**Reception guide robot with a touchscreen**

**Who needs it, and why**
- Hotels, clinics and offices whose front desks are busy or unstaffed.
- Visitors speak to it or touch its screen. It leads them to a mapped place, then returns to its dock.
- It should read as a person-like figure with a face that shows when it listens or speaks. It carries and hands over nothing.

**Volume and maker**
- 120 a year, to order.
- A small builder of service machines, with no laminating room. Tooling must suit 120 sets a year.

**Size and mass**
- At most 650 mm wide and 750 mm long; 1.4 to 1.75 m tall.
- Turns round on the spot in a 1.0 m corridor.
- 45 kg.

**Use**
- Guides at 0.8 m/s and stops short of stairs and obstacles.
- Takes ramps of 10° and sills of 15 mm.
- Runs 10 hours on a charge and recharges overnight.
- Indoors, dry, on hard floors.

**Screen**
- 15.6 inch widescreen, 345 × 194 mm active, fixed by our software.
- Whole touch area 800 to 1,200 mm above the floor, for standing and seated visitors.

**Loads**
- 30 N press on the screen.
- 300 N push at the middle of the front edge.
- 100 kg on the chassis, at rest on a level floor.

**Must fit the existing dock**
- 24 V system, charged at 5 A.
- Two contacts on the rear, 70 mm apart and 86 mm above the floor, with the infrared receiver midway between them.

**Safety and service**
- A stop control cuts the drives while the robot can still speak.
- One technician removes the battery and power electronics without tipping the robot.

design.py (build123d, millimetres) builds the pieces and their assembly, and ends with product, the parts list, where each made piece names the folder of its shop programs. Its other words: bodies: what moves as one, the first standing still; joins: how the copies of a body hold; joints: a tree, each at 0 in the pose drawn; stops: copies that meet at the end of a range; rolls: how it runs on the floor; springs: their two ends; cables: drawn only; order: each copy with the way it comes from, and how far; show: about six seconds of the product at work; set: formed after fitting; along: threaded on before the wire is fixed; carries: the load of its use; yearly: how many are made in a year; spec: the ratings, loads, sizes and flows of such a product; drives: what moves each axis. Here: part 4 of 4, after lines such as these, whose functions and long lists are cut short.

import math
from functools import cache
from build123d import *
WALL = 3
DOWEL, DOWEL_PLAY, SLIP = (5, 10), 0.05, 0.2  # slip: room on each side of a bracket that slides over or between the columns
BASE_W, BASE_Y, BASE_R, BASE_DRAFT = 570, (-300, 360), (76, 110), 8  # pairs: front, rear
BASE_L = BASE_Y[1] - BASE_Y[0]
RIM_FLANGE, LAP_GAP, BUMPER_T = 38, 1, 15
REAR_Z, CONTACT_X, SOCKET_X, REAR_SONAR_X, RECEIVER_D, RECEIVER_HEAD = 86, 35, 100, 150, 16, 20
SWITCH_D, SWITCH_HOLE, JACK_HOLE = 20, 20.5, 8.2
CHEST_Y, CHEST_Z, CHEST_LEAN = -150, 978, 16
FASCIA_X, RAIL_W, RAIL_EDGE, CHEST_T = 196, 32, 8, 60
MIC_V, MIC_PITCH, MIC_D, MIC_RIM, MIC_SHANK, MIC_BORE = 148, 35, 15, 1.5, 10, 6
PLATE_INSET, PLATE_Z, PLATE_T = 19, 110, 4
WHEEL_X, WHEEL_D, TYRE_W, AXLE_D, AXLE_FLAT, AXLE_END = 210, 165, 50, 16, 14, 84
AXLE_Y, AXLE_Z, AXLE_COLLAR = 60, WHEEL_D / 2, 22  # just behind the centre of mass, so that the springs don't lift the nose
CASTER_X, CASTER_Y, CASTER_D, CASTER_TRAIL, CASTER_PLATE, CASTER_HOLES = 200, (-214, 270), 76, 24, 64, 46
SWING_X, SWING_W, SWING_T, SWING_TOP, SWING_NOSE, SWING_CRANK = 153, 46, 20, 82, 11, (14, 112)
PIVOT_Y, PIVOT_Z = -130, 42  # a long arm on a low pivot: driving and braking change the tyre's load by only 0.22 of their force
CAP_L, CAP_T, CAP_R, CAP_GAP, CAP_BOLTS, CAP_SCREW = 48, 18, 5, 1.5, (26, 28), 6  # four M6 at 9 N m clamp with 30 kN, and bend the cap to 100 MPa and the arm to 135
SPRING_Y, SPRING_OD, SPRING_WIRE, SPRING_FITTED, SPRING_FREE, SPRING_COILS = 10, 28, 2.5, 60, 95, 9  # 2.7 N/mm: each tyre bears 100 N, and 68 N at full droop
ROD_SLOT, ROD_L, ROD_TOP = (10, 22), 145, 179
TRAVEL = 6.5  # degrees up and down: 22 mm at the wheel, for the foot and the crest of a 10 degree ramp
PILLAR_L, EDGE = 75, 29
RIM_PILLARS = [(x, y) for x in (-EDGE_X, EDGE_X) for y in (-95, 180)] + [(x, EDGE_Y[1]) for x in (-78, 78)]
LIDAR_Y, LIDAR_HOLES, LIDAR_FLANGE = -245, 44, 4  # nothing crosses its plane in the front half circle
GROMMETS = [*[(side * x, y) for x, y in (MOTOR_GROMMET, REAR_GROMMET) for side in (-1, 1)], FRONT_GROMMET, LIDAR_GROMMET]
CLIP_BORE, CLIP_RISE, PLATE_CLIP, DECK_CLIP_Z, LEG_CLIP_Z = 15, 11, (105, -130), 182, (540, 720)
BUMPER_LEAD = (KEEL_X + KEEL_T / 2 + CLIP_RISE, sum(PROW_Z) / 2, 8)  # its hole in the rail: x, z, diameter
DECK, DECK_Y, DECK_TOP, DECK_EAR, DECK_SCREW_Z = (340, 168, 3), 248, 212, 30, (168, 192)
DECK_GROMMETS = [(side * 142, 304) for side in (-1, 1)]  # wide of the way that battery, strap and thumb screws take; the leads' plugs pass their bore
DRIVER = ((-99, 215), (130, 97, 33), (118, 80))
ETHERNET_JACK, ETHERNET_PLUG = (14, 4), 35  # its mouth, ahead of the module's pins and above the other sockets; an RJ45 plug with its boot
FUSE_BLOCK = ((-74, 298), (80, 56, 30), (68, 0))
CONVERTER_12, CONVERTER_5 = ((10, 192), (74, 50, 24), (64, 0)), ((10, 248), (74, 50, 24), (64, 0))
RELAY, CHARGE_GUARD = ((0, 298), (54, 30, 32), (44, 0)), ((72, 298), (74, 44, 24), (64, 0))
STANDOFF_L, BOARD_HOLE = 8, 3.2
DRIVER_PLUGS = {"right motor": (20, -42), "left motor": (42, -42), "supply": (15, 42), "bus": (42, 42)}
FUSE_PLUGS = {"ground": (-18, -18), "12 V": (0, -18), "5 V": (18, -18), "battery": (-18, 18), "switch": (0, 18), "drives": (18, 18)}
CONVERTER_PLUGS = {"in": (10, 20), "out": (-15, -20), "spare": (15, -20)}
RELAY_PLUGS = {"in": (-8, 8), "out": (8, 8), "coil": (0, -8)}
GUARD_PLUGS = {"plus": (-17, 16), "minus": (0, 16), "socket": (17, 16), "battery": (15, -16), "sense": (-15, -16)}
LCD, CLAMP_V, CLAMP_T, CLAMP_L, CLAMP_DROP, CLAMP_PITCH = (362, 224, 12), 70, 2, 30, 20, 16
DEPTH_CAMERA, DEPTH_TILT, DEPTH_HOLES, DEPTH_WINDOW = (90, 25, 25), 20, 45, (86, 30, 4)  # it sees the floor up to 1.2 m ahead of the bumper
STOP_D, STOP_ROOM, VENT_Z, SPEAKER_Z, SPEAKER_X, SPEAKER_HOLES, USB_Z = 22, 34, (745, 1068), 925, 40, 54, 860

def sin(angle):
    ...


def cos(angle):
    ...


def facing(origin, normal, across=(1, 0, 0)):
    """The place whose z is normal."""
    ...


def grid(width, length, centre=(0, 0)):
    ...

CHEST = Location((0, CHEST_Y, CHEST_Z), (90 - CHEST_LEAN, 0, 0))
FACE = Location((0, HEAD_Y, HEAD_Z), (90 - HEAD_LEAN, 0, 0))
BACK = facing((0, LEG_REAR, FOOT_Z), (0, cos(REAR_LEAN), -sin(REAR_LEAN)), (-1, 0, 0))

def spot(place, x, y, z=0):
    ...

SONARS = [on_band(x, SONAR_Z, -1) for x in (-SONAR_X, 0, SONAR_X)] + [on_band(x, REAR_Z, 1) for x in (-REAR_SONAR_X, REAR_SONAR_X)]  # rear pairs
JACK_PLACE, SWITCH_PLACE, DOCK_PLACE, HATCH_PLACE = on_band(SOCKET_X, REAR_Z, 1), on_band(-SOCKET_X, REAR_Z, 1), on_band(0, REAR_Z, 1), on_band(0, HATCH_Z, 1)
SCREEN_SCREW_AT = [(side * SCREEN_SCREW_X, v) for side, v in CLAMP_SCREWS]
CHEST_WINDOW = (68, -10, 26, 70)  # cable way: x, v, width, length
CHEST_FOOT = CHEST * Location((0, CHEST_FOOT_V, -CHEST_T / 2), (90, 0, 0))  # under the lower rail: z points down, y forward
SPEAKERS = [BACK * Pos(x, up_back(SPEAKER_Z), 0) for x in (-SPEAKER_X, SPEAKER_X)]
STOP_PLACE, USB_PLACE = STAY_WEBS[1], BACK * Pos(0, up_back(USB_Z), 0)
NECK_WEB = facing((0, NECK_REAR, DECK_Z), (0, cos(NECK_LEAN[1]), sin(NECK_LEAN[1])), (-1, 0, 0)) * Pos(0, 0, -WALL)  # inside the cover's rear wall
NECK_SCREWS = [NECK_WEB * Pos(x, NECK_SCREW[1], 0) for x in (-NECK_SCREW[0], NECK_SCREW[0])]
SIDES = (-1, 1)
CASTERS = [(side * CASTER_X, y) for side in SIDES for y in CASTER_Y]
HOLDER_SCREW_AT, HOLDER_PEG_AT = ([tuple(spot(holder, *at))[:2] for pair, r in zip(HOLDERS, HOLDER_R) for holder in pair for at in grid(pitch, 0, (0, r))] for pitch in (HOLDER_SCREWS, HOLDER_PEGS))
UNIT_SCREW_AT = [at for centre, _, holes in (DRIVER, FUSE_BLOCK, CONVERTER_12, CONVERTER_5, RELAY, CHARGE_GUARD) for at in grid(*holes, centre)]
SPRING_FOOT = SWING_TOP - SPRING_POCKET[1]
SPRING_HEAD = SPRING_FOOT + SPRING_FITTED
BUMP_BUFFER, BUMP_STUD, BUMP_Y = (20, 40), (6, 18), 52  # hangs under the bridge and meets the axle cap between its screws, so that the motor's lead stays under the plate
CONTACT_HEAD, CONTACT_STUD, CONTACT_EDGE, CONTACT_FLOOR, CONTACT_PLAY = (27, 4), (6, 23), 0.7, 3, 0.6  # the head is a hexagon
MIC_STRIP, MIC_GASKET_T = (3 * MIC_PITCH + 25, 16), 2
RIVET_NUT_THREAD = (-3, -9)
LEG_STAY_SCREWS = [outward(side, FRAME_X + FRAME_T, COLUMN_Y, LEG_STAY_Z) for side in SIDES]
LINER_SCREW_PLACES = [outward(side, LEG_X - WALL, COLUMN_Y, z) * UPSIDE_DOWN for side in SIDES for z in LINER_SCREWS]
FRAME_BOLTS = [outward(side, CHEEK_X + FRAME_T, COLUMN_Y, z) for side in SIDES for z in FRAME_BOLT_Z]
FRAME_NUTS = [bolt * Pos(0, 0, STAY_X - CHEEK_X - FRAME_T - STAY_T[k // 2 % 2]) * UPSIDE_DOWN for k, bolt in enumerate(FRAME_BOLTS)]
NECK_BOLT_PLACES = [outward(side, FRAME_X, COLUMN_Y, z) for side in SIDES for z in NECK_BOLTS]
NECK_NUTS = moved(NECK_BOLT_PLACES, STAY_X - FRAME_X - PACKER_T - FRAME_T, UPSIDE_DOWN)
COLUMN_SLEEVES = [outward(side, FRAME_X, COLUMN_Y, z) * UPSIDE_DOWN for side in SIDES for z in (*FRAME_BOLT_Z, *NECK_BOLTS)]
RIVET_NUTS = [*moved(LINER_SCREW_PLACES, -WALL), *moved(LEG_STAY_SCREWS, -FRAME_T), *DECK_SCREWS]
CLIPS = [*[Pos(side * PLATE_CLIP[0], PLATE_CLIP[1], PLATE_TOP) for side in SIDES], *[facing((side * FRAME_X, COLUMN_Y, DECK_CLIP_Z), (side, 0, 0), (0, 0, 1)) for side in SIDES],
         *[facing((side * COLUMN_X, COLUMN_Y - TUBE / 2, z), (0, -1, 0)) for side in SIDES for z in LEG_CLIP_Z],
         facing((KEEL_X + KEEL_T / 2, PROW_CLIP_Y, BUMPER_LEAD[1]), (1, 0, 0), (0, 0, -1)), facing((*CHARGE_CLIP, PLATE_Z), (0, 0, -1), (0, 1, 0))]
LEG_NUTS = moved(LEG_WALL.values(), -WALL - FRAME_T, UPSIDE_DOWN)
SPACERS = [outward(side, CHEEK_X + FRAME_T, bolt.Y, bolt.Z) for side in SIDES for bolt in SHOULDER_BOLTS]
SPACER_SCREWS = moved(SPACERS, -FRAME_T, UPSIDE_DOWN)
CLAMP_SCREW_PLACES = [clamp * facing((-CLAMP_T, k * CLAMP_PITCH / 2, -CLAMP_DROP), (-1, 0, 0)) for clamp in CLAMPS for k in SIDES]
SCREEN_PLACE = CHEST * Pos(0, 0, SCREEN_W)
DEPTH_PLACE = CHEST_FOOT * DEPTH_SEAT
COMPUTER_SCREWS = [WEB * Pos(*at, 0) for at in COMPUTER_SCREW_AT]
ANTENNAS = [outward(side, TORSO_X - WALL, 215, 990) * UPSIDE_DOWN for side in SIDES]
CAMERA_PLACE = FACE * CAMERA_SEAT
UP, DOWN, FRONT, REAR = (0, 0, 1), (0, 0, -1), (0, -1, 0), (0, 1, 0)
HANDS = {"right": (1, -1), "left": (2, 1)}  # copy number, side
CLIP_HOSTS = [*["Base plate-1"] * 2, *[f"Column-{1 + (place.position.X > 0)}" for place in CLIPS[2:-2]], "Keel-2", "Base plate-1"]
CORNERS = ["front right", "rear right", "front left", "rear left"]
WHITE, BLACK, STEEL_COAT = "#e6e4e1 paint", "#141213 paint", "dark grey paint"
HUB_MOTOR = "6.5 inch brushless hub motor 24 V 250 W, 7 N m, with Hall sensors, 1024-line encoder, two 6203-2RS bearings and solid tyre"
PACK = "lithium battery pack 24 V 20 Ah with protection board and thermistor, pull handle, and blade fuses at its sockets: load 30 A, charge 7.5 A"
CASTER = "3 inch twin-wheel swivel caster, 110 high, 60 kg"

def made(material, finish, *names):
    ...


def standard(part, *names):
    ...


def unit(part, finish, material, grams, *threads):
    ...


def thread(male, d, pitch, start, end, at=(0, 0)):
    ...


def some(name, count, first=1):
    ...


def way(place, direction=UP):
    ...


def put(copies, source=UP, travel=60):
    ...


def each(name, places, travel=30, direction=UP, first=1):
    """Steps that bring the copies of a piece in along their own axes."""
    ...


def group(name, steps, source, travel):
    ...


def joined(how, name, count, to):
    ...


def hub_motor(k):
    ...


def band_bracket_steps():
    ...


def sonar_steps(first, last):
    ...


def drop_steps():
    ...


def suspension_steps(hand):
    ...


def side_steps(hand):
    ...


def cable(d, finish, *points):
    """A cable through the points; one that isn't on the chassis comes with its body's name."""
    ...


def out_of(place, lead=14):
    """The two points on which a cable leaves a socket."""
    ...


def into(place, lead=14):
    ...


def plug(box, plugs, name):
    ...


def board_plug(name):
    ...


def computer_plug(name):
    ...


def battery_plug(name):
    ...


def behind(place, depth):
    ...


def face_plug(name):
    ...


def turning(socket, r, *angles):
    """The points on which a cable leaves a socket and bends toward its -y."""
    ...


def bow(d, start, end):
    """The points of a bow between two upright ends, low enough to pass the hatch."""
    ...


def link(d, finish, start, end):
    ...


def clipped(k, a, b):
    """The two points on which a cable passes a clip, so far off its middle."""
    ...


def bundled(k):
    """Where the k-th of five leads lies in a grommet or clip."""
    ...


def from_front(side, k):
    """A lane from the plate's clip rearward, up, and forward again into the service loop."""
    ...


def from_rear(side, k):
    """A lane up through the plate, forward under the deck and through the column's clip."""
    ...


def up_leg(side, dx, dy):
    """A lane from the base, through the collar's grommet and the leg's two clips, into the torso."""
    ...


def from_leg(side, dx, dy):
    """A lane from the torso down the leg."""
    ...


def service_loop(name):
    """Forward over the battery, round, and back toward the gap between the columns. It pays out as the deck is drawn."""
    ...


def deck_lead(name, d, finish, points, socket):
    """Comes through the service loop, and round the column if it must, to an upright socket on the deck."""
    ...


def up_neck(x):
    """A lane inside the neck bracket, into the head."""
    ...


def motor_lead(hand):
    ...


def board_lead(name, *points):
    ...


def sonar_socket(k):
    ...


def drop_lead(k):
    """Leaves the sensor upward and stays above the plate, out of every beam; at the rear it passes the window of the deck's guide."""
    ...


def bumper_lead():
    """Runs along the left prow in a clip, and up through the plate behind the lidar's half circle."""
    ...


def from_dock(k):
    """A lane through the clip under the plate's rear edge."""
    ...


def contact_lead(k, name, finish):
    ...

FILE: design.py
def battery_lead(name, d, grommet, socket):
    """Unplugged at the pack before the pack or the deck is drawn out; it then hangs beside the tray."""
    start, (x, y), r = battery_plug(name), grommet, 30
    inward, at = -math.copysign(1, x), start.position
    out = [(at.X - inward * r * (1 - cos(angle)), y - r + r * sin(angle), at.Z) for angle in (0, 30, 60, 90)]
    up = [(x + inward * r * (1 - sin(angle)), y, at.Z + r * (1 - cos(angle))) for angle in (0, 30, 60, 90)]
    return cable(d, "red", spot(start, 0, 0, -1), *out, *up, *bow(d, Vector(x, y, DECK_TOP), spot(socket, 0, 0, -1)))


def hanging(x):
    """A bight in the torso, so that the back panel can be held off while its plugs are made."""
    return [(x, 20, 850), (x, 45, 765), (x, 95, 735), (x, 140, 770)]


def round_head(side, w):
    """A turn of lead round the inside of the head, so that the face can be lifted off."""
    return [spot(FACE, side * x, v, w) for x, v in ((55, -65), (120, -50), (135, 30), (105, 80))]


def through_web(side, v):
    return [spot(CHEST, side * CHEST_WINDOW[0], v, w) for w in (-CHEST_T + 8, -CHEST_T - 40)]


FACE_OUT, FACE_IN, CHEST_OUT, CHEST_IN, BACK_OUT, BACK_IN, HATCH_OUT, HATCH_IN = (way(place, direction) for place in (FACE, CHEST, BACK, HATCH_PLACE) for direction in (UP, DOWN))
FUSE, GUARD = ({name: plug(box, plugs, name) for name in plugs} for box, plugs in ((FUSE_BLOCK, FUSE_PLUGS), (CHARGE_GUARD, GUARD_PLUGS)))
ETHERNET = board_plug("ethernet") * facing((0, -ETHERNET_JACK[0], ETHERNET_JACK[1]), FRONT)  # faces forward between the columns, in line with the deck's travel

product = {
    "name": "Reception guide robot",
    "yearly": 120,
    "pieces": {
        **made("ABS", WHITE, "Base band", "Base hatch", "Left rail", "Right rail", "Chest back", "Flank", "Arm shell", "Arm counter shell", "Head bezel"),
        **made("ABS", BLACK, "Base cover", "Bottom rim", "Left side shell", "Right side shell", "Waist liner", "Back panel", "Fascia", "Neck cover"),
        **made("ABS", "#8d8883 paint", "Head back"),
        **made("ABS", "black plastic", "Chest rib", "Chest block", "Light mask", "Head post", "Board post"),
        **made("PA12", "black plastic", "Hatch lug", "Sonar holder", "Camera wedge", "Depth cradle", "Front drop holder", "Rear drop holder"),
        **made("PA12", BLACK, "Contact block"),
        **made("aluminium 5052-H32", BLACK, "Arm core"),
        **made("acrylic", "#141213 plastic", "Arm inset"),
        **made("acrylic", "#242124 plastic", "Screen bezel"),
        **made("acrylic", "#0a0a18 clear", "Face window"),  # smoked: what is behind it shows only when lit
        **made("acrylic", "#0a0a18 plastic", "Camera bar"),
        **made("acrylic", "#1238e8 plastic", "Eye lens", "Mouth lens"),  # blue diffusers round the light guides
        **made("acrylic", "#b4f4ff plastic", "Light guide"),
        **made("foam", "black foam", "Screen gasket", "Microphone gasket"),  # double-sided foam tape that bonds and is not squeezed
        **made("foam", "black foam", "Battery pad"),
        **made("mild steel S235", STEEL_COAT, "Base plate", "Keel", "Bumper rail", "Rail hanger", "Column", "Column foot", "Column collar", "Right torso frame", "Left torso frame", "Neck bracket", "Neck flange", "Lower stay", "Upper stay"),
        **made("mild steel S235", "zinc steel", "Pivot bracket", "Spring bridge", "Neck packer", "Battery strap", "Band bracket", "Leg stay", "Screen clamp"),
        **made("aluminium 5052-H32", "aluminium", "Battery tray", "Deck", "Deck guide", "Head plate"),
        **made("aluminium 6061-T6", "aluminium", "Swing arm", "Axle cap", "Spring seat", "Shoulder spacer", "Microphone ring"),
        **made("aluminium 6061-T6", "#2a2a2c aluminium", "Leg washer"),
        **made("stainless steel 303", "stainless steel", "Pivot pin"),
        **made("acetal (POM)", "white plastic", "Pivot bush", "Battery runner"),
        **made("spring steel", "blackened steel", "Spring"),
        **made("brass C360", "nickel", "Charging contact"),
        **made("FR4", "green plastic", "Chassis board", "Face board"),
        "Hub stator": unit(HUB_MOTOR, "copper", "steel", 1150),
        "Hub encoder": unit(HUB_MOTOR, "green plastic", "FR4", 15),
        "Hub bearing inner ring": unit(HUB_MOTOR, "steel", "bearing steel", 20),
        "Hub bearing outer ring": unit(HUB_MOTOR, "steel", "bearing steel", 45),
        "Hub rotor": unit(HUB_MOTOR, "aluminium", "aluminium", 880),
        "Hub cover": unit(HUB_MOTOR, "aluminium", "aluminium", 125),
        "Tyre": unit(HUB_MOTOR, "black rubber", "rubber", 480),
        "Caster plate": unit(CASTER, "zinc steel", "steel", 150),
        "Caster fork": unit(CASTER, "zinc steel", "steel", 140),
        "Caster wheel": unit(CASTER, "dark grey plastic", "polyurethane", 130),
        "Bump buffer": unit("polyurethane buffer 20 x 40, 90 Shore A, with a steel stud M6 x 18", "black rubber", "polyurethane", 23, thread(True, BUMP_STUD[0], 1, 0, BUMP_STUD[1])),
        "Droop buffer": unit("rubber buffer 20 x 6 for an M8 rod", "black rubber", "rubber", 2),
        "Bumper": unit("self-adhesive rubber safety edge 48 x 15, 810 long, pressure-sensitive, 8k2 end resistor", "#141213 rubber", "rubber EPDM", 320),  # hollow section
        "Plate grommet": unit("grommet for a 20 hole, groove 4", "black rubber", "rubber", 2),
        "Deck grommet": unit("grommet for a 28 hole, groove 3", "black rubber", "rubber", 3),
        "Collar grommet": unit("grommet for a 28 hole", "black rubber", "rubber", 3),
        "Head grommet": unit("grommet for an 18 hole, groove 10", "black rubber", "rubber", 2),
        "Cable clip": unit("self-adhesive cable clip for a bundle of 15", "black plastic", "PA6", 2),
        "Flank pad": unit("EPDM spacer ring 12 x 24 x 11, 40 Shore A", "black rubber", "rubber", 4),
        "Sonar sleeve": unit("rubber sleeve for a 16 mm transducer", "black rubber", "rubber", 1),
        "Battery": unit(PACK, "#2456a8 plastic", "lithium cells", 3600),
        "Motor driver": unit("two-channel brushless servo driver 24 V, 15 A and 30 A peak a channel, CAN, with short-circuit braking", "dark grey aluminium", "aluminium", 430),
        "Fuse block": unit("blade fuse block 32 V with return bar: main fuse 30 A, drives 25 A, switch 10 A, branches 5 A and 2 A", "black plastic", "PBT", 130),
        "Converter 12 V": unit("DC-DC converter 24 V to 12 V 8 A", "aluminium", "aluminium", 150),
        "Converter 5 V": unit("DC-DC converter 24 V to 5 V 5 A", "aluminium", "aluminium", 130),
        "Drive relay": unit("power relay 24 V 60 A, coil 12 V 1.8 W", "black plastic", "PBT", 55),
        "Charge guard": unit("charging input module 30 V 10 A, two inputs, each with its own ideal blocking diode and sense output, 7.5 A fuse", "black plastic", "PBT", 70),
        "Lidar": unit("time-of-flight lidar, 40 m, 5 V 2 W, USB", "black plastic", "PC", 105),
        "Drop sensor": unit("infrared distance sensor 40 to 300 mm, analogue, 5 V 12 mA", "black plastic", "ABS", 4),
        "Depth camera": unit("stereo depth camera 87 x 58 degrees, USB 5 V 2 W", "dark grey aluminium", "aluminium", 72, *[thread(False, 3, 0.5, 0, 5, at) for at in grid(DEPTH_HOLES, 0)]),
        "Dock receiver": unit("infrared docking receiver M16, left and right beam, 38 kHz, 3.3 V", "#1a0c0c plastic", "PC", 10, thread(True, RECEIVER_D, 1, 0, -12)),
        "Receiver nut": unit("panel nut M16 x 1", "black plastic", "PA6", 1, thread(False, RECEIVER_D, 1, 0, 4)),
        "Ring terminal": unit("crimp ring terminal M6 for 1.5 mm2", "tin", "copper", 2),
        "Sonar": unit("ultrasonic range module 40 kHz 5 V, two 16 mm transducers", "black plastic", "FR4", 12),
        "Main switch": unit("latching panel switch M20, 24 V 10 A", "stainless steel", "stainless steel", 35, thread(True, SWITCH_D, 1, 0, -12)),
        "Switch nut": unit("panel nut M20 x 1", "nickel", "brass", 6, thread(False, SWITCH_D, 1, 0, 4)),
        "Stop button": unit("latching emergency stop button 22 mm, 40 mm head, normally closed, 24 V 5 A", "#c0281e plastic", "PA6", 45, thread(True, STOP_D, 1, 0, -12)),
        "USB port": unit("USB panel socket 22 mm", "black plastic", "PA6", 15, thread(True, STOP_D, 1, 0, -12)),
        "Panel nut": unit("panel nut M22 x 1", "black plastic", "PA6", 2, thread(False, STOP_D, 1, 0, 4)),
        "Touchscreen": unit("15.6 inch IPS display 1920 x 1080 with capacitive touch, 12 V 10 W", "#2a9fdc plastic", "glass", 1250,
                            *[thread(False, 4, 0.7, -LCD[2], 8 - LCD[2], at) for at in SCREEN_SCREW_AT]),
        "Microphone array": unit("linear array of four microphones, USB 5 V", "dark grey plastic", "FR4", 10),
        "Camera": unit("dual camera module 5 megapixel with infrared lamp, USB 5 V", "#20263c plastic", "FR4", 12),
        "Computer": unit("six-core main board 4 GB with 4G, Wi-Fi, amplifier and heat sink, 12 V 15 W", "green plastic", "FR4", 190),
        "Speaker": unit("boxed speaker 4 ohm 6 W", "black plastic", "ABS", 140, *[thread(False, 3, 0.5, 0, -8, at) for at in grid(SPEAKER_HOLES, SPEAKER_HOLES)]),
        "Antenna": unit("self-adhesive antenna for 4G and Wi-Fi", "black plastic", "FR4", 4),
        "Rim pillar": unit(f"hexagon pillar M4 x {PILLAR_L}, male and female", "aluminium", "aluminium", 11, thread(True, 4, 0.7, 0, -6), thread(False, 4, 0.7, PILLAR_L, PILLAR_L - 12)),
        "Board standoff": unit("hexagon pillar M3 x 8, male and female", "brass", "brass", 2, thread(True, 3, 0.5, 0, -6), thread(False, 3, 0.5, STANDOFF_L, 1.5)),
        "Rivet nut": {**unit("rivet nut M4 with flush head, for a 6 hole", "zinc steel", "steel", 1, thread(False, 4, 0.7, *RIVET_NUT_THREAD)), "set": True},
        "Column sleeve": unit("spacer sleeve 6.4 x 10 x 30", "zinc steel", "steel", 11),
        "Strap screw": unit("knurled thumb screw DIN 464 M4 x 8 with locking patch", "zinc steel", "steel", 8, thread(True, 4, 0.7, 0, -8)),
        **standard("CLINCH M4", "Band nut", "Leg nut", "Stay nut", "Neck cover nut"),
        **standard("STANDOFF M3x10", "Computer standoff"),
        **standard("STUD M6x16", "Caster stud"),
        **standard("JACK 5.5x2.1", "Charge socket"),
        **standard("ISO4035 M8x1", "Socket nut"),
        **standard(f"ROD M8x{ROD_L}", "Spring rod"),
        **standard("DIN6799 7", "Pin clip"),
        **standard(f"ISO2338 {DOWEL[0]}x{DOWEL[1]}", "Dowel"),
        **standard("ISO7089 M8", "Droop washer"),
        **standard("ISO7089 M6", "Contact washer"),
        **standard("ISO4032 M6", "Contact nut"),
        **standard("ISO4032 M8", "Rod nut"),
        **standard("ISO4035 M8", "Rod jam nut"),
        **standard("ISO7040 M8", "Droop nut", "Preload nut"),
        **standard("ISO7040 M6", "Caster nut", "Pivot nut", "Bridge nut", "Buffer nut", "Terminal nut", "Frame nut", "Neck nut"),
        **standard("INSERT M2x3", "Camera insert"),
        **standard("INSERT M4x8", "Post insert", "Hatch insert"),
        **standard("INSERT M5x8", "Chest insert"),
        # Screws and pillars that have no nylon nut go into metal with a dry locking patch; liquid threadlocker would crack the ABS.
        # Tightening, N m: M8 20, M6 9, M5 4, M4 2, M3 0.8; 0.4 at most where a screw clamps plastic.
        # On softer threads: rod nuts 12, terminal nuts 3, buffer nuts 2, rim pillars 0.8, board standoffs and their screws 0.4.
        **standard(f"ISO4762 M{CAP_SCREW}x35", "Axle screw"),
        **standard("ISO4762 M8x12", "Column screw"),
        **standard("ISO4762 M6x50", "Neck bolt"),
        **standard("ISO4762 M6x45", "Frame bolt"),
        **standard("ISO4762 M6x16", "Pivot bolt", "Bridge bolt"),
        **standard("ISO4762 M5x12", "Arm screw"),
        **standard("ISO7380 M5x12", "Spacer screw"),
        **standard("ISO7380 M5x10", "Chest screw"),
        **standard("ISO7380 M4x12", "Deck screw", "Liner screw", "Stay screw", "Leg screw", "Head screw", "Post screw"),
        **standard("ISO7380 M4x10", "Band screw", "Rim screw", "Hatch screw", "Panel screw"),
        **standard("ISO7380 M4x8", "Lidar screw", "Guide screw", "Screen screw", "Cover screw", "Neck cover screw"),
        **standard("ISO10642 M4x12", "Tray screw"),
        **standard("ISO7380 M3x8", "Speaker screw", "Guard screw", "Holder screw"),
        **standard("ISO7045 M3x6", "Unit screw", "Board screw", "Computer screw", "Depth sensor screw"),
        **standard("ISO7045 M2x4", "Camera screw"),
        **standard("TAPPING 2.9x9.5", "Clamp screw", "Face board screw", "Sonar screw", "Cradle screw", "Drop sensor screw"),
    },
    "bodies": {
        "chassis": [],
        **{f"{hand} swing arm": [f"Swing arm-{k}", f"Axle cap-{k}", *some("Pivot bush", 2, 2 * k - 1), *some("Axle screw", 4, 4 * k - 3), *hub_motor(k)[0]] for hand, (k, _) in HANDS.items()},
        **{f"{hand} wheel": hub_motor(k)[1] for hand, (k, _) in HANDS.items()},
        **{f"{corner} fork": [f"Caster fork-{k}"] for k, corner in enumerate(CORNERS, 1)},
        **{f"{corner} caster wheel": [f"Caster wheel-{k}"] for k, corner in enumerate(CORNERS, 1)},
    },
    "joins": [
        *joined("weld", "Keel", 2, "Base plate-1"),  # MIG fillets, stitched on both sides in turn
        *joined("weld", "Rail hanger", 2, "Base plate-1"), *joined("weld", "Rail hanger", 2, "Bumper rail-1"), *joined("weld", "Keel", 2, "Bumper rail-1"),  # MIG fillets
        *joined("weld", "Column foot", 2, "Column"), *joined("weld", "Column collar", 2, "Column"),  # MIG fillets
        ["Right torso frame-1", "Left torso frame-1", "weld"],  # MIG butt seams
        ["Neck flange-1", "Neck bracket-1", "weld"],  # MIG fillets from below
        *joined("press", "Dowel", 8, "Base plate-1"), *joined("press", "Caster stud", 16, "Base plate-1"), *joined("press", "Band nut", 6, "Band bracket"), *joined("press", "Leg nut", 2, "Leg stay"),
        *joined("press", "Neck cover nut", 2, "Neck bracket-1"), *[[f"Stay nut-{k + 1}", ("Lower stay-1", "Upper stay-1")[k // 2], "press"] for k in range(4)],
        *[[f"Computer standoff-{k}", f"{'Left' if place.position.X > 0 else 'Right'} torso frame-1", "press"] for k, place in enumerate(COMPUTER_SCREWS, 1)],
        *[[f"Rivet nut-{k}", f"Column-{1 + (place.position.X > 0)}", "crimp"] for k, place in enumerate(RIVET_NUTS, 1)],
        *[[f"Cable clip-{k}", host, "glue"] for k, host in enumerate(CLIP_HOSTS, 1)],
        # Knurled inserts, melted in with a hot tip
        *joined("press", "Chest insert", 4, "Chest block"), *joined("press", "Post insert", 4, "Head post"), *joined("press", "Hatch insert", 4, "Hatch lug"),
        *joined("press", "Camera insert", 2, "Camera wedge-1"),
        *[[f"Pivot bush-{k + 1}", f"Swing arm-{k // 2 + 1}", "press"] for k in range(4)],
        *joined("press", "Droop buffer", 2, "Spring rod"),
        *joined("snap", "Plate grommet", len(GROMMETS), "Base plate-1"), *joined("snap", "Deck grommet", 2, "Deck-1"), *joined("snap", "Collar grommet", 2, "Column collar"), *joined("snap", "Head grommet", 1, "Neck flange"),
        *[[f"Column sleeve-{k}", f"Column-{1 + (place.position.X > 0)}", "glue"] for k, place in enumerate(COLUMN_SLEEVES, 1)],  # retaining compound
        *joined("glue", "Battery pad", 1, "Battery strap"), *joined("glue", "Band bracket", 6, "Base band-1"), *joined("glue", "Sonar holder", 5, "Base band-1"), *joined("glue", "Bumper", 1, "Bumper rail"),
        *joined("press", "Sonar sleeve", 10, "Base band-1"), *[[f"Sonar-{k // 2 + 1}", f"Sonar sleeve-{k + 1}", "press"] for k in range(10)],
        *joined("glue", "Chest rib", 2, "Fascia-1"), *joined("glue", "Chest rib", 2, "Chest back-1"), ["Right rail-1", "Chest rib-1", "glue"], ["Left rail-1", "Chest rib-2", "glue"],
        *joined("glue", "Screen gasket", 1, "Touchscreen"), *joined("glue", "Screen bezel", 1, "Screen gasket"), *joined("glue", "Microphone ring", 4, "Fascia-1"),
        *joined("glue", "Microphone gasket", 1, "Fascia"), *joined("glue", "Microphone array", 1, "Microphone gasket"),
        *joined("glue", "Chest block", 4, "Chest back-1"), *joined("glue", "Hatch lug", 4, "Base band-1"),
        *joined("glue", "Arm shell", 2, "Arm counter shell"), *[[f"Arm inset-{k + 1}", f"{('Arm shell', 'Arm counter shell')[k % 2]}-{k // 2 + 1}", "glue"] for k in range(4)],
        ["Antenna-1", "Right side shell-1", "glue"], ["Antenna-2", "Left side shell-1", "glue"],
        *[join for name, count in (("Head bezel", 1), ("Face window", 1), ("Camera bar", 1), ("Camera wedge", 1), ("Board post", 4), ("Head post", 4))
          for join in joined("glue", name, count, "Light mask-1")],

        *[join for name, count in (("Eye lens", 2), ("Mouth lens", 1), ("Light guide", 3)) for join in joined("glue", name, count, "Face window-1")],  # clear cement
    ],
    "joints": [
        *[{"name": f"{hand} suspension", "type": "hinge", "on": "chassis", "moves": f"{hand} swing arm", "at": [side * SWING_X, PIVOT_Y, PIVOT_Z], "axis": [1, 0, 0], "range": [-TRAVEL, TRAVEL]}
          for hand, (_, side) in HANDS.items()],
        *[{"name": f"{hand} wheel", "type": "hinge", "on": f"{hand} swing arm", "moves": f"{hand} wheel", "at": [side * WHEEL_X, AXLE_Y, AXLE_Z], "axis": [1, 0, 0]} for hand, (_, side) in HANDS.items()],
        *[{"name": f"{corner} swivel", "type": "hinge", "on": "chassis", "moves": f"{corner} fork", "at": [x, y, PLATE_Z - 12], "axis": [0, 0, 1]} for corner, (x, y) in zip(CORNERS, CASTERS)],
        *[{"name": f"{corner} caster", "type": "hinge", "on": f"{corner} fork", "moves": f"{corner} caster wheel", "at": [x, y + CASTER_TRAIL, CASTER_D / 2], "axis": [1, 0, 0]}
          for corner, (x, y) in zip(CORNERS, CASTERS)],
    ],
    "stops": [{"joint": f"{hand} suspension", "at": at, "between": [f"{piece}-{k}", f"{buffer} buffer-{k}"]}
              for hand, (k, _) in HANDS.items() for at, piece, buffer in ((-TRAVEL, "Swing arm", "Droop"), (TRAVEL, "Axle cap", "Bump"))],
    "springs": [{"copy": f"Spring-{k}", "from": [f"{hand} swing arm", [side * SWING_X, SPRING_Y, SPRING_FOOT]], "to": ["chassis", [side * SWING_X, SPRING_Y, SPRING_HEAD]]} for hand, (k, side) in HANDS.items()],
    # Direct drive; the peak torque is an estimate for this size of motor.
    "drives": [{"joint": f"{hand} wheel", "by": [f"Hub stator-{k}", f"Hub rotor-{k}"], "rated": 7, "peak": 12, "speed": 1044, "brake": False} for hand, (k, _) in HANDS.items()],
    "rolls": {"along": list(FRONT), "wheels": [*[[f"{hand} wheel", f"Tyre-{k}"] for hand, (k, _) in HANDS.items()], *[[f"{corner} caster", f"Caster wheel-{k}"] for k, corner in enumerate(CORNERS, 1)]]},
    # 24 V, 20 Ah battery; both its leads are fused at the pack (30 A, 7.5 A). The main switch, behind a 10 A fuse, feeds both converters; with it off the drive relay is open too.
    # Charging, 5 A: contacts and socket each have their own diode in the guard, so the bare contacts are dead even with a cord in, and each its own sense line.
    # The cord's line bars driving; the dock's only says that the robot is docked, and it drives off by itself.
    # 24 V drives, 25 A fuse, 2.5 mm2: drive relay, motor driver, both hub motors (12 A peak each); each lead also carries Hall and encoder lines.
    # The driver brakes, and shorts the windings when it loses its supply; there is no holding brake.
    # 12 V, 8 A converter: computer (15 W), touchscreen (10 W) and speakers (2 x 6 W) through it; chassis board with relay coil, gyro, five sonars, four drop sensors, bumper and dock receiver.
    # 5 V, 5 A converter: face board (0.4 A). Lidar, both cameras, microphones and the USB port hang on the computer's USB.
    # The stop button lies in series with the relay's coil on the chassis board: it cuts the drives and leaves the computer on.
    # It goes faster only over floor that the depth camera has seen, and keeps to 0.3 m/s in reverse, on ramps and at the corners as it turns on the spot.
    # The return bar is tied to the deck at one screw.
    # The chassis board commands the driver by CAN and talks to the computer by Ethernet. Its sockets are alike only where their pins are alike.
    "cables": [
        *[motor_lead(hand) for hand in HANDS],
        battery_lead("load", 8, DECK_GROMMETS[0], FUSE["battery"]),
        battery_lead("charge", 4, DECK_GROMMETS[1], GUARD["battery"]),
        deck_lead("switch", 4, "red", [*out_of(behind(SWITCH_PLACE, 34), 8), *from_rear(-1, 0)], FUSE["switch"]),
        link(8, "red", FUSE["drives"], plug(RELAY, RELAY_PLUGS, "in")),
        link(8, "red", plug(RELAY, RELAY_PLUGS, "out"), plug(DRIVER, DRIVER_PLUGS, "supply")),
        link(4, "red", FUSE["12 V"], plug(CONVERTER_12, CONVERTER_PLUGS, "in")),
        link(4, "red", FUSE["5 V"], plug(CONVERTER_5, CONVERTER_PLUGS, "in")),
        link(3, "green", FUSE["ground"], Pos(*grid(*FUSE_BLOCK[2], FUSE_BLOCK[0])[0], DECK_TOP + 5)),
        link(3, "red", plug(CONVERTER_12, CONVERTER_PLUGS, "spare"), board_plug("supply")),
        link(3, "yellow", board_plug("coil"), plug(RELAY, RELAY_PLUGS, "coil")),
        link(3, "blue", board_plug("bus"), plug(DRIVER, DRIVER_PLUGS, "bus")),
        link(3, "yellow", board_plug("sense"), GUARD["sense"]),
        *[board_lead(f"sonar {n}", *sonar_socket(n), ((SONARS[n - 1].position.X + side * PLATE_CLIP[0]) / 2, -220, 136), *from_front(side, k)) for n, side, k in ((1, -1, 0), (2, 1, 0), (3, 1, 1))],
        *[board_lead(f"sonar {n}", *sonar_socket(n), *from_rear(side, 2)) for n, side in ((4, -1), (5, 1))],
        *[drop_lead(k) for k in range(1, 5)], bumper_lead(),
        board_lead("dock", *out_of(behind(DOCK_PLACE, 26 - CONTACT_FLOOR), 10), (22, 306, 86), *from_dock(3)),
        contact_lead(0, "plus", "red"), contact_lead(1, "minus", "black"),
        deck_lead("socket", 4, "red", [*out_of(behind(JACK_PLACE, 14)), *from_rear(1, 4)], GUARD["socket"]),
        deck_lead("stop", 3, "yellow", [*out_of(behind(STOP_PLACE, 46), 40), (0, 110, 1000), (10, 40, 950), (25, 45, 890), (30, 110, 900), (45, 150, 860), (55, 110, 830), *from_leg(1, 0, -4)], board_plug("stop")),
        deck_lead("12 V", 5, "red", [*out_of(computer_plug("supply"), 18), (0, 20, 850), *from_leg(-1, -3, 0)], plug(CONVERTER_12, CONVERTER_PLUGS, "out")),
        cable(5, "blue", *out_of(computer_plug("ethernet"), 30), (40, 30, 850), *from_leg(1, -3, 2), *service_loop("ethernet"), spot(ETHERNET, 0, 0, 2 * ETHERNET_PLUG), *into(ETHERNET, ETHERNET_PLUG)),
        deck_lead("5 V", 3, "red", [*out_of(face_plug("supply"), 12), *reversed(round_head(-1, -50)), *reversed(up_neck(-4)), (-20, 70, 900), *from_leg(-1, 3, 0)], plug(CONVERTER_5, CONVERTER_PLUGS, "out")),
        cable(4, "grey", *turning(facing((0, LIDAR_Y + 32, PLATE_Z - 10), (0, 1, 0)), 15, 30, 60, 90), (5, -193, 127), (17, -191, 135), (45, -184, 136), (95, -170, 124), *clipped(1, *bundled(4)),
              (116, -70, 150), (140, 70, 262), *up_leg(1, 3, 2), (-5, 30, 840), *into(computer_plug("lidar"), 24)),
        cable(3, "blue", *out_of(computer_plug("face")), *up_neck(0), *round_head(1, -50), *into(face_plug("serial"), 12)),
        cable(4, "grey", *out_of(computer_plug("camera")), *up_neck(4), *[spot(FACE, x, v, -44) for x, v in ((-10, 30), (35, 55), (70, 0), (35, -90))], *into(behind(CAMERA_PLACE, 6.6))),
        *[cable(d, "black", *out_of(behind(SCREEN_PLACE * Pos(side * CHEST_WINDOW[0], CHEST_WINDOW[1], 0), LCD[2] + 20), 8), *through_web(side, CHEST_WINDOW[1]),
                *[spot(CHEST, side * x, v, w) for x, v, w in ((70, -55, -150), (66, -45, -215), (54, -10, -185))], *into(computer_plug(name), 16))  # slack to lift the screen out
          for side, d, name in ((1, 5, "video"), (-1, 4, "touch"))],
        cable(4, "grey", *out_of(behind(DEPTH_PLACE, 5), 16), spot(CHEST, 20, -220, -38), spot(CHEST, 68, -70, -38), *through_web(1, 15), spot(CHEST, 56, 8, -122), *into(computer_plug("depth camera"))),
        cable(3, "grey", *out_of(behind(CHEST * Pos(-MIC_PITCH, MIC_V, 0), WALL + MIC_GASKET_T + 7.6), 10), spot(CHEST, -60, 70, -40), *through_web(-1, 15), spot(CHEST, -56, 8, -122), *into(computer_plug("microphones"))),
        *[cable(3, "black", *out_of(computer_plug(f"{hand} speaker")), *hanging(side * 35), (side * 38, 165, 880), *into(behind(SPEAKERS[2 - k], WALL + 36))) for hand, (k, side) in HANDS.items()],
        cable(4, "grey", *out_of(computer_plug("usb")), *hanging(-15), (-5, 165, 840), *into(behind(USB_PLACE, 28))),
        *[cable(2, "black", *out_of(computer_plug(f"{hand} antenna")), (side * 55, 120, 965), (side * 100, 195, 950), *into(ANTENNAS[k - 1] * Pos(0, 35, 2), 10)) for hand, (k, side) in HANDS.items()],
    ],
    "order": [
        {"put": ["Base plate-1"]}, put(some("Keel", 2), DOWN), put(some("Rail hanger", 2), DOWN), put("Bumper rail-1", FRONT, 180),
        put(some("Dowel", 4), DOWN), put(some("Dowel", 4, 5)), put(some("Caster stud", 16)), put(some("Plate grommet", len(GROMMETS))),
        put(some("Pivot bracket", 2), DOWN), put(some("Pivot bolt", 4)), put(some("Pivot nut", 4), DOWN),
        *[put([f"Caster {part}-{k}" for part in ("plate", "fork", "wheel")], DOWN, 120) for k in range(1, 5)],
        *[{"put": [nut for k, nut in enumerate(some("Caster nut", 16)) if SIDES[k // 2 % 2] == side], "path": [[0, 0, -14], [side * 15, 0, 0], [0, 0, -110]]} for side in SIDES],
        *[step for k in (1, 2) for step in group(f"bridge {k}", [{"put": [f"Bump buffer-{k}"]}, put(f"Spring bridge-{k}"), put(f"Buffer nut-{k}")], UP, 60)],
        put(some("Bridge bolt", 8)), put(some("Bridge nut", 8), DOWN),
        *[step for k in (1, 2) for step in group(f"column {k}", [
            {"put": [f"Column-{k}"]}, put(f"Column foot-{k}", DOWN), put(f"Column collar-{k}", (2 * k - 3, 0, 0))], UP, 100)],
        put(some("Column screw", 8), DOWN), put(some("Collar grommet", 2)), *each("Rivet nut", RIVET_NUTS), *each("Column sleeve", COLUMN_SLEEVES, 50), *each("Cable clip", CLIPS),
        *suspension_steps("right"), *suspension_steps("left"),
        put("Lidar-1", DOWN, 90), put(some("Lidar screw", 4), DOWN), *drop_steps(), put(some("Holder screw", len(HOLDER_SCREW_AT))),
        put("Battery tray-1"), put(some("Battery runner", 2)), put(some("Tray screw", 6)), put(some("Deck guide", 2), UP, 30), put(some("Guide screw", 4), UP, 20),
        *band_bracket_steps(), put(some("Band screw", 6), DOWN),
        *group("band", [{"put": ["Base band-1"]}, put(some("Hatch lug", 4), HATCH_IN), put(some("Hatch insert", 4), HATCH_OUT), *sonar_steps(1, 3)], UP, 1100),
        *sonar_steps(4, 5), put("Contact block-1", HATCH_OUT), put([*some("Charging contact", 2), "Dock receiver-1", "Charge socket-1", "Main switch-1"], HATCH_OUT),
        put([*some("Contact washer", 2), "Receiver nut-1", "Socket nut-1", "Switch nut-1"], HATCH_IN, 40), *[put(some(name, 2), HATCH_IN, 30) for name in ("Contact nut", "Ring terminal", "Terminal nut")],
        put(some("Rim pillar", len(RIM_PILLARS)), DOWN, 90), put("Bottom rim-1", DOWN, 100), put(some("Rim screw", len(RIM_PILLARS)), DOWN), put("Bumper-1", FRONT, 180),
        put("Base cover-1", UP, 920), put(some("Cover screw", 4)),
        put("Waist liner-1", FRONT, 400), *each("Liner screw", LINER_SCREW_PLACES),
        *[step for k, side in HANDS.values() for step in group(f"leg stay {k}", [{"put": [f"Leg stay-{k}"]}, put(f"Leg nut-{k}", way(LEG_NUTS[k - 1]), 20)], (side, 0, 0), 60)],
        *each("Stay screw", LEG_STAY_SCREWS),
        *group("frame", [
            {"put": ["Right torso frame-1"]}, put("Left torso frame-1", (1, 0, 0)), *each("Shoulder spacer", SPACERS), *each("Spacer screw", SPACER_SCREWS),
            put(some("Computer standoff", 4), CHEST_OUT), put("Computer-1", CHEST_IN, 300), *each("Computer screw", COMPUTER_SCREWS)], FRONT, 300),
        *[step for k, name in enumerate(("Lower stay", "Upper stay")) for step in group(name, [{"put": [f"{name}-1"]}, put(some("Stay nut", 2, 2 * k + 1), BACK_IN, 20)], REAR, 60)],
        *each("Frame bolt", FRAME_BOLTS, 60), *each("Frame nut", FRAME_NUTS),
        *group("neck", [{"put": ["Neck bracket-1"]}, put(some("Neck cover nut", 2), way(NECK_WEB, DOWN)), put("Neck flange-1", FACE_OUT)], UP, 120),
        put(some("Neck packer", 2), REAR), *each("Neck bolt", NECK_BOLT_PLACES, 60), *each("Neck nut", NECK_NUTS),
        *group("chest", [
            {"put": ["Fascia-1"]}, put("Chest rib-1", (-1, 0, 0)), put("Chest rib-2", (1, 0, 0)), put(some("Microphone ring", 4), CHEST_OUT), put("Microphone gasket-1", CHEST_IN, 100), put("Microphone array-1", CHEST_IN, 100),
            put(some("Screen clamp", 4), CHEST_IN), *each("Clamp screw", CLAMP_SCREW_PLACES),
            *group("chest back", [
                {"put": ["Chest back-1"]},
                *group("depth", [{"put": ["Depth cradle-1"]}, put("Depth camera-1", way(DEPTH_PLACE)), put(some("Depth sensor screw", 2), way(DEPTH_PLACE, DOWN))], way(CHEST_FOOT, DOWN), 60),
                put(some("Cradle screw", 2), way(CHEST_FOOT))], way(CHEST, FRONT), 600),
            put("Right rail-1", (-1, 0, 0)), put("Left rail-1", (1, 0, 0)),
            put(some("Chest block", 4), CHEST_IN), put(some("Chest insert", 4), CHEST_IN)], way(NECK_WEB, REAR), 620),
        put(some("Chest screw", 4), CHEST_IN, 30),
        *group("screen", [{"put": ["Touchscreen-1"]}, put("Screen gasket-1", CHEST_OUT), put("Screen bezel-1", CHEST_OUT)], CHEST_OUT, 60),
        put(some("Screen screw", 4), CHEST_IN, 60),  # the screen comes out with its bezel on
        *side_steps("right"), *side_steps("left"),
        put("Neck cover-1", way(NECK_WEB, REAR), 280), *each("Neck cover screw", NECK_SCREWS),
        put("Head back-1", FACE_OUT, 100), put("Head plate-1", FACE_OUT, 100), put(some("Head screw", 4), FACE_OUT), put("Head grommet-1", FACE_OUT),
        *group("face", [
            {"put": ["Head bezel-1"]}, put("Light mask-1", FACE_IN), put(["Face window-1", "Camera bar-1"], FACE_OUT), put([*some("Eye lens", 2), "Mouth lens-1"], FACE_IN),
            put(some("Light guide", 3), FACE_IN), put("Camera wedge-1", FACE_IN), *[put(copies, way(CAMERA_PLACE, DOWN)) for copies in (some("Camera insert", 2), "Camera-1", some("Camera screw", 2))],
            put([*some("Board post", 4), *some("Head post", 4)], FACE_IN),
            put(some("Post insert", 4), FACE_IN), put("Face board-1", FACE_IN, 100), put(some("Face board screw", 4), FACE_IN)], FACE_OUT, 120),
        put(some("Post screw", 4), FACE_IN),
        *group("back", [
            {"put": ["Back panel-1"]}, put(some("Speaker", 2), BACK_IN), put(some("Speaker screw", 8), BACK_OUT), put(["Stop button-1", "USB port-1"], BACK_OUT),
            put(some("Panel nut", 2), BACK_IN)], BACK_OUT, 120),
        put(some("Panel screw", 4), BACK_OUT),
        # Deck and battery go in last, through the hatch, as they come out for service. The deck is plugged up outside, and its leads fold into their loop as it slides in.
        *group("deck", [
            {"put": ["Deck-1"]}, put(some("Deck grommet", 2)), put(["Motor driver-1", "Fuse block-1", "Converter 12 V-1", "Converter 5 V-1", "Drive relay-1", "Charge guard-1"]), put(some("Unit screw", len(UNIT_SCREW_AT))),
            put(some("Board standoff", 4)), put("Chassis board-1"), put(some("Board screw", 4))], REAR, 230),
        put(some("Deck screw", 4), REAR),
        put("Battery-1", REAR, 400),
        {"group": "strap", "steps": [{"put": ["Battery strap-1"]}, put("Battery pad-1", DOWN, 90)]}, {"put": ["@strap"], "path": [[0, 0, 3], [0, 62, 0], [0, 0, 5.5], [0, 130, 0]]},
        {"put": some("Strap screw", 2), "path": [[0, 0, 30], [0, 170, 0]]},
        put("Base hatch-1", HATCH_OUT), put(some("Hatch screw", 4), HATCH_OUT),
    ],
    "show": [
        {"light": True, "seconds": 0.8},
        {"move": {"roll": 500}, "seconds": 2},
        {"move": {"right suspension": TRAVEL, "left suspension": TRAVEL}, "seconds": 0.5},
        {"move": {"right suspension": 0, "left suspension": 0}, "seconds": 0.5},
        {"move": {f"{corner} swivel": 180 for corner in CORNERS}, "seconds": 0.8},
        {"move": {"roll": 0}, "seconds": 2},
    ],
    "carries": [{"on": ["Base plate-1"], "newtons": 1000}],
    "spec": {
        "size": [BASE_W, BASE_L, 1580],
        "grams": 45000,
        "volts": 24, "watts": 45, "run_hours": 10,
        "loads": [{"on": "Touchscreen-1", "newtons": 30, "way": CHEST_IN, "at": [0, CHEST_Y, CHEST_Z]},
                  {"on": "Bumper rail-1", "newtons": 300, "way": list(REAR), "at": [0, BASE_Y[0] + BUMPER_T, BUMPER_LEAD[1]]}],  # the drives' peak push
    },
}
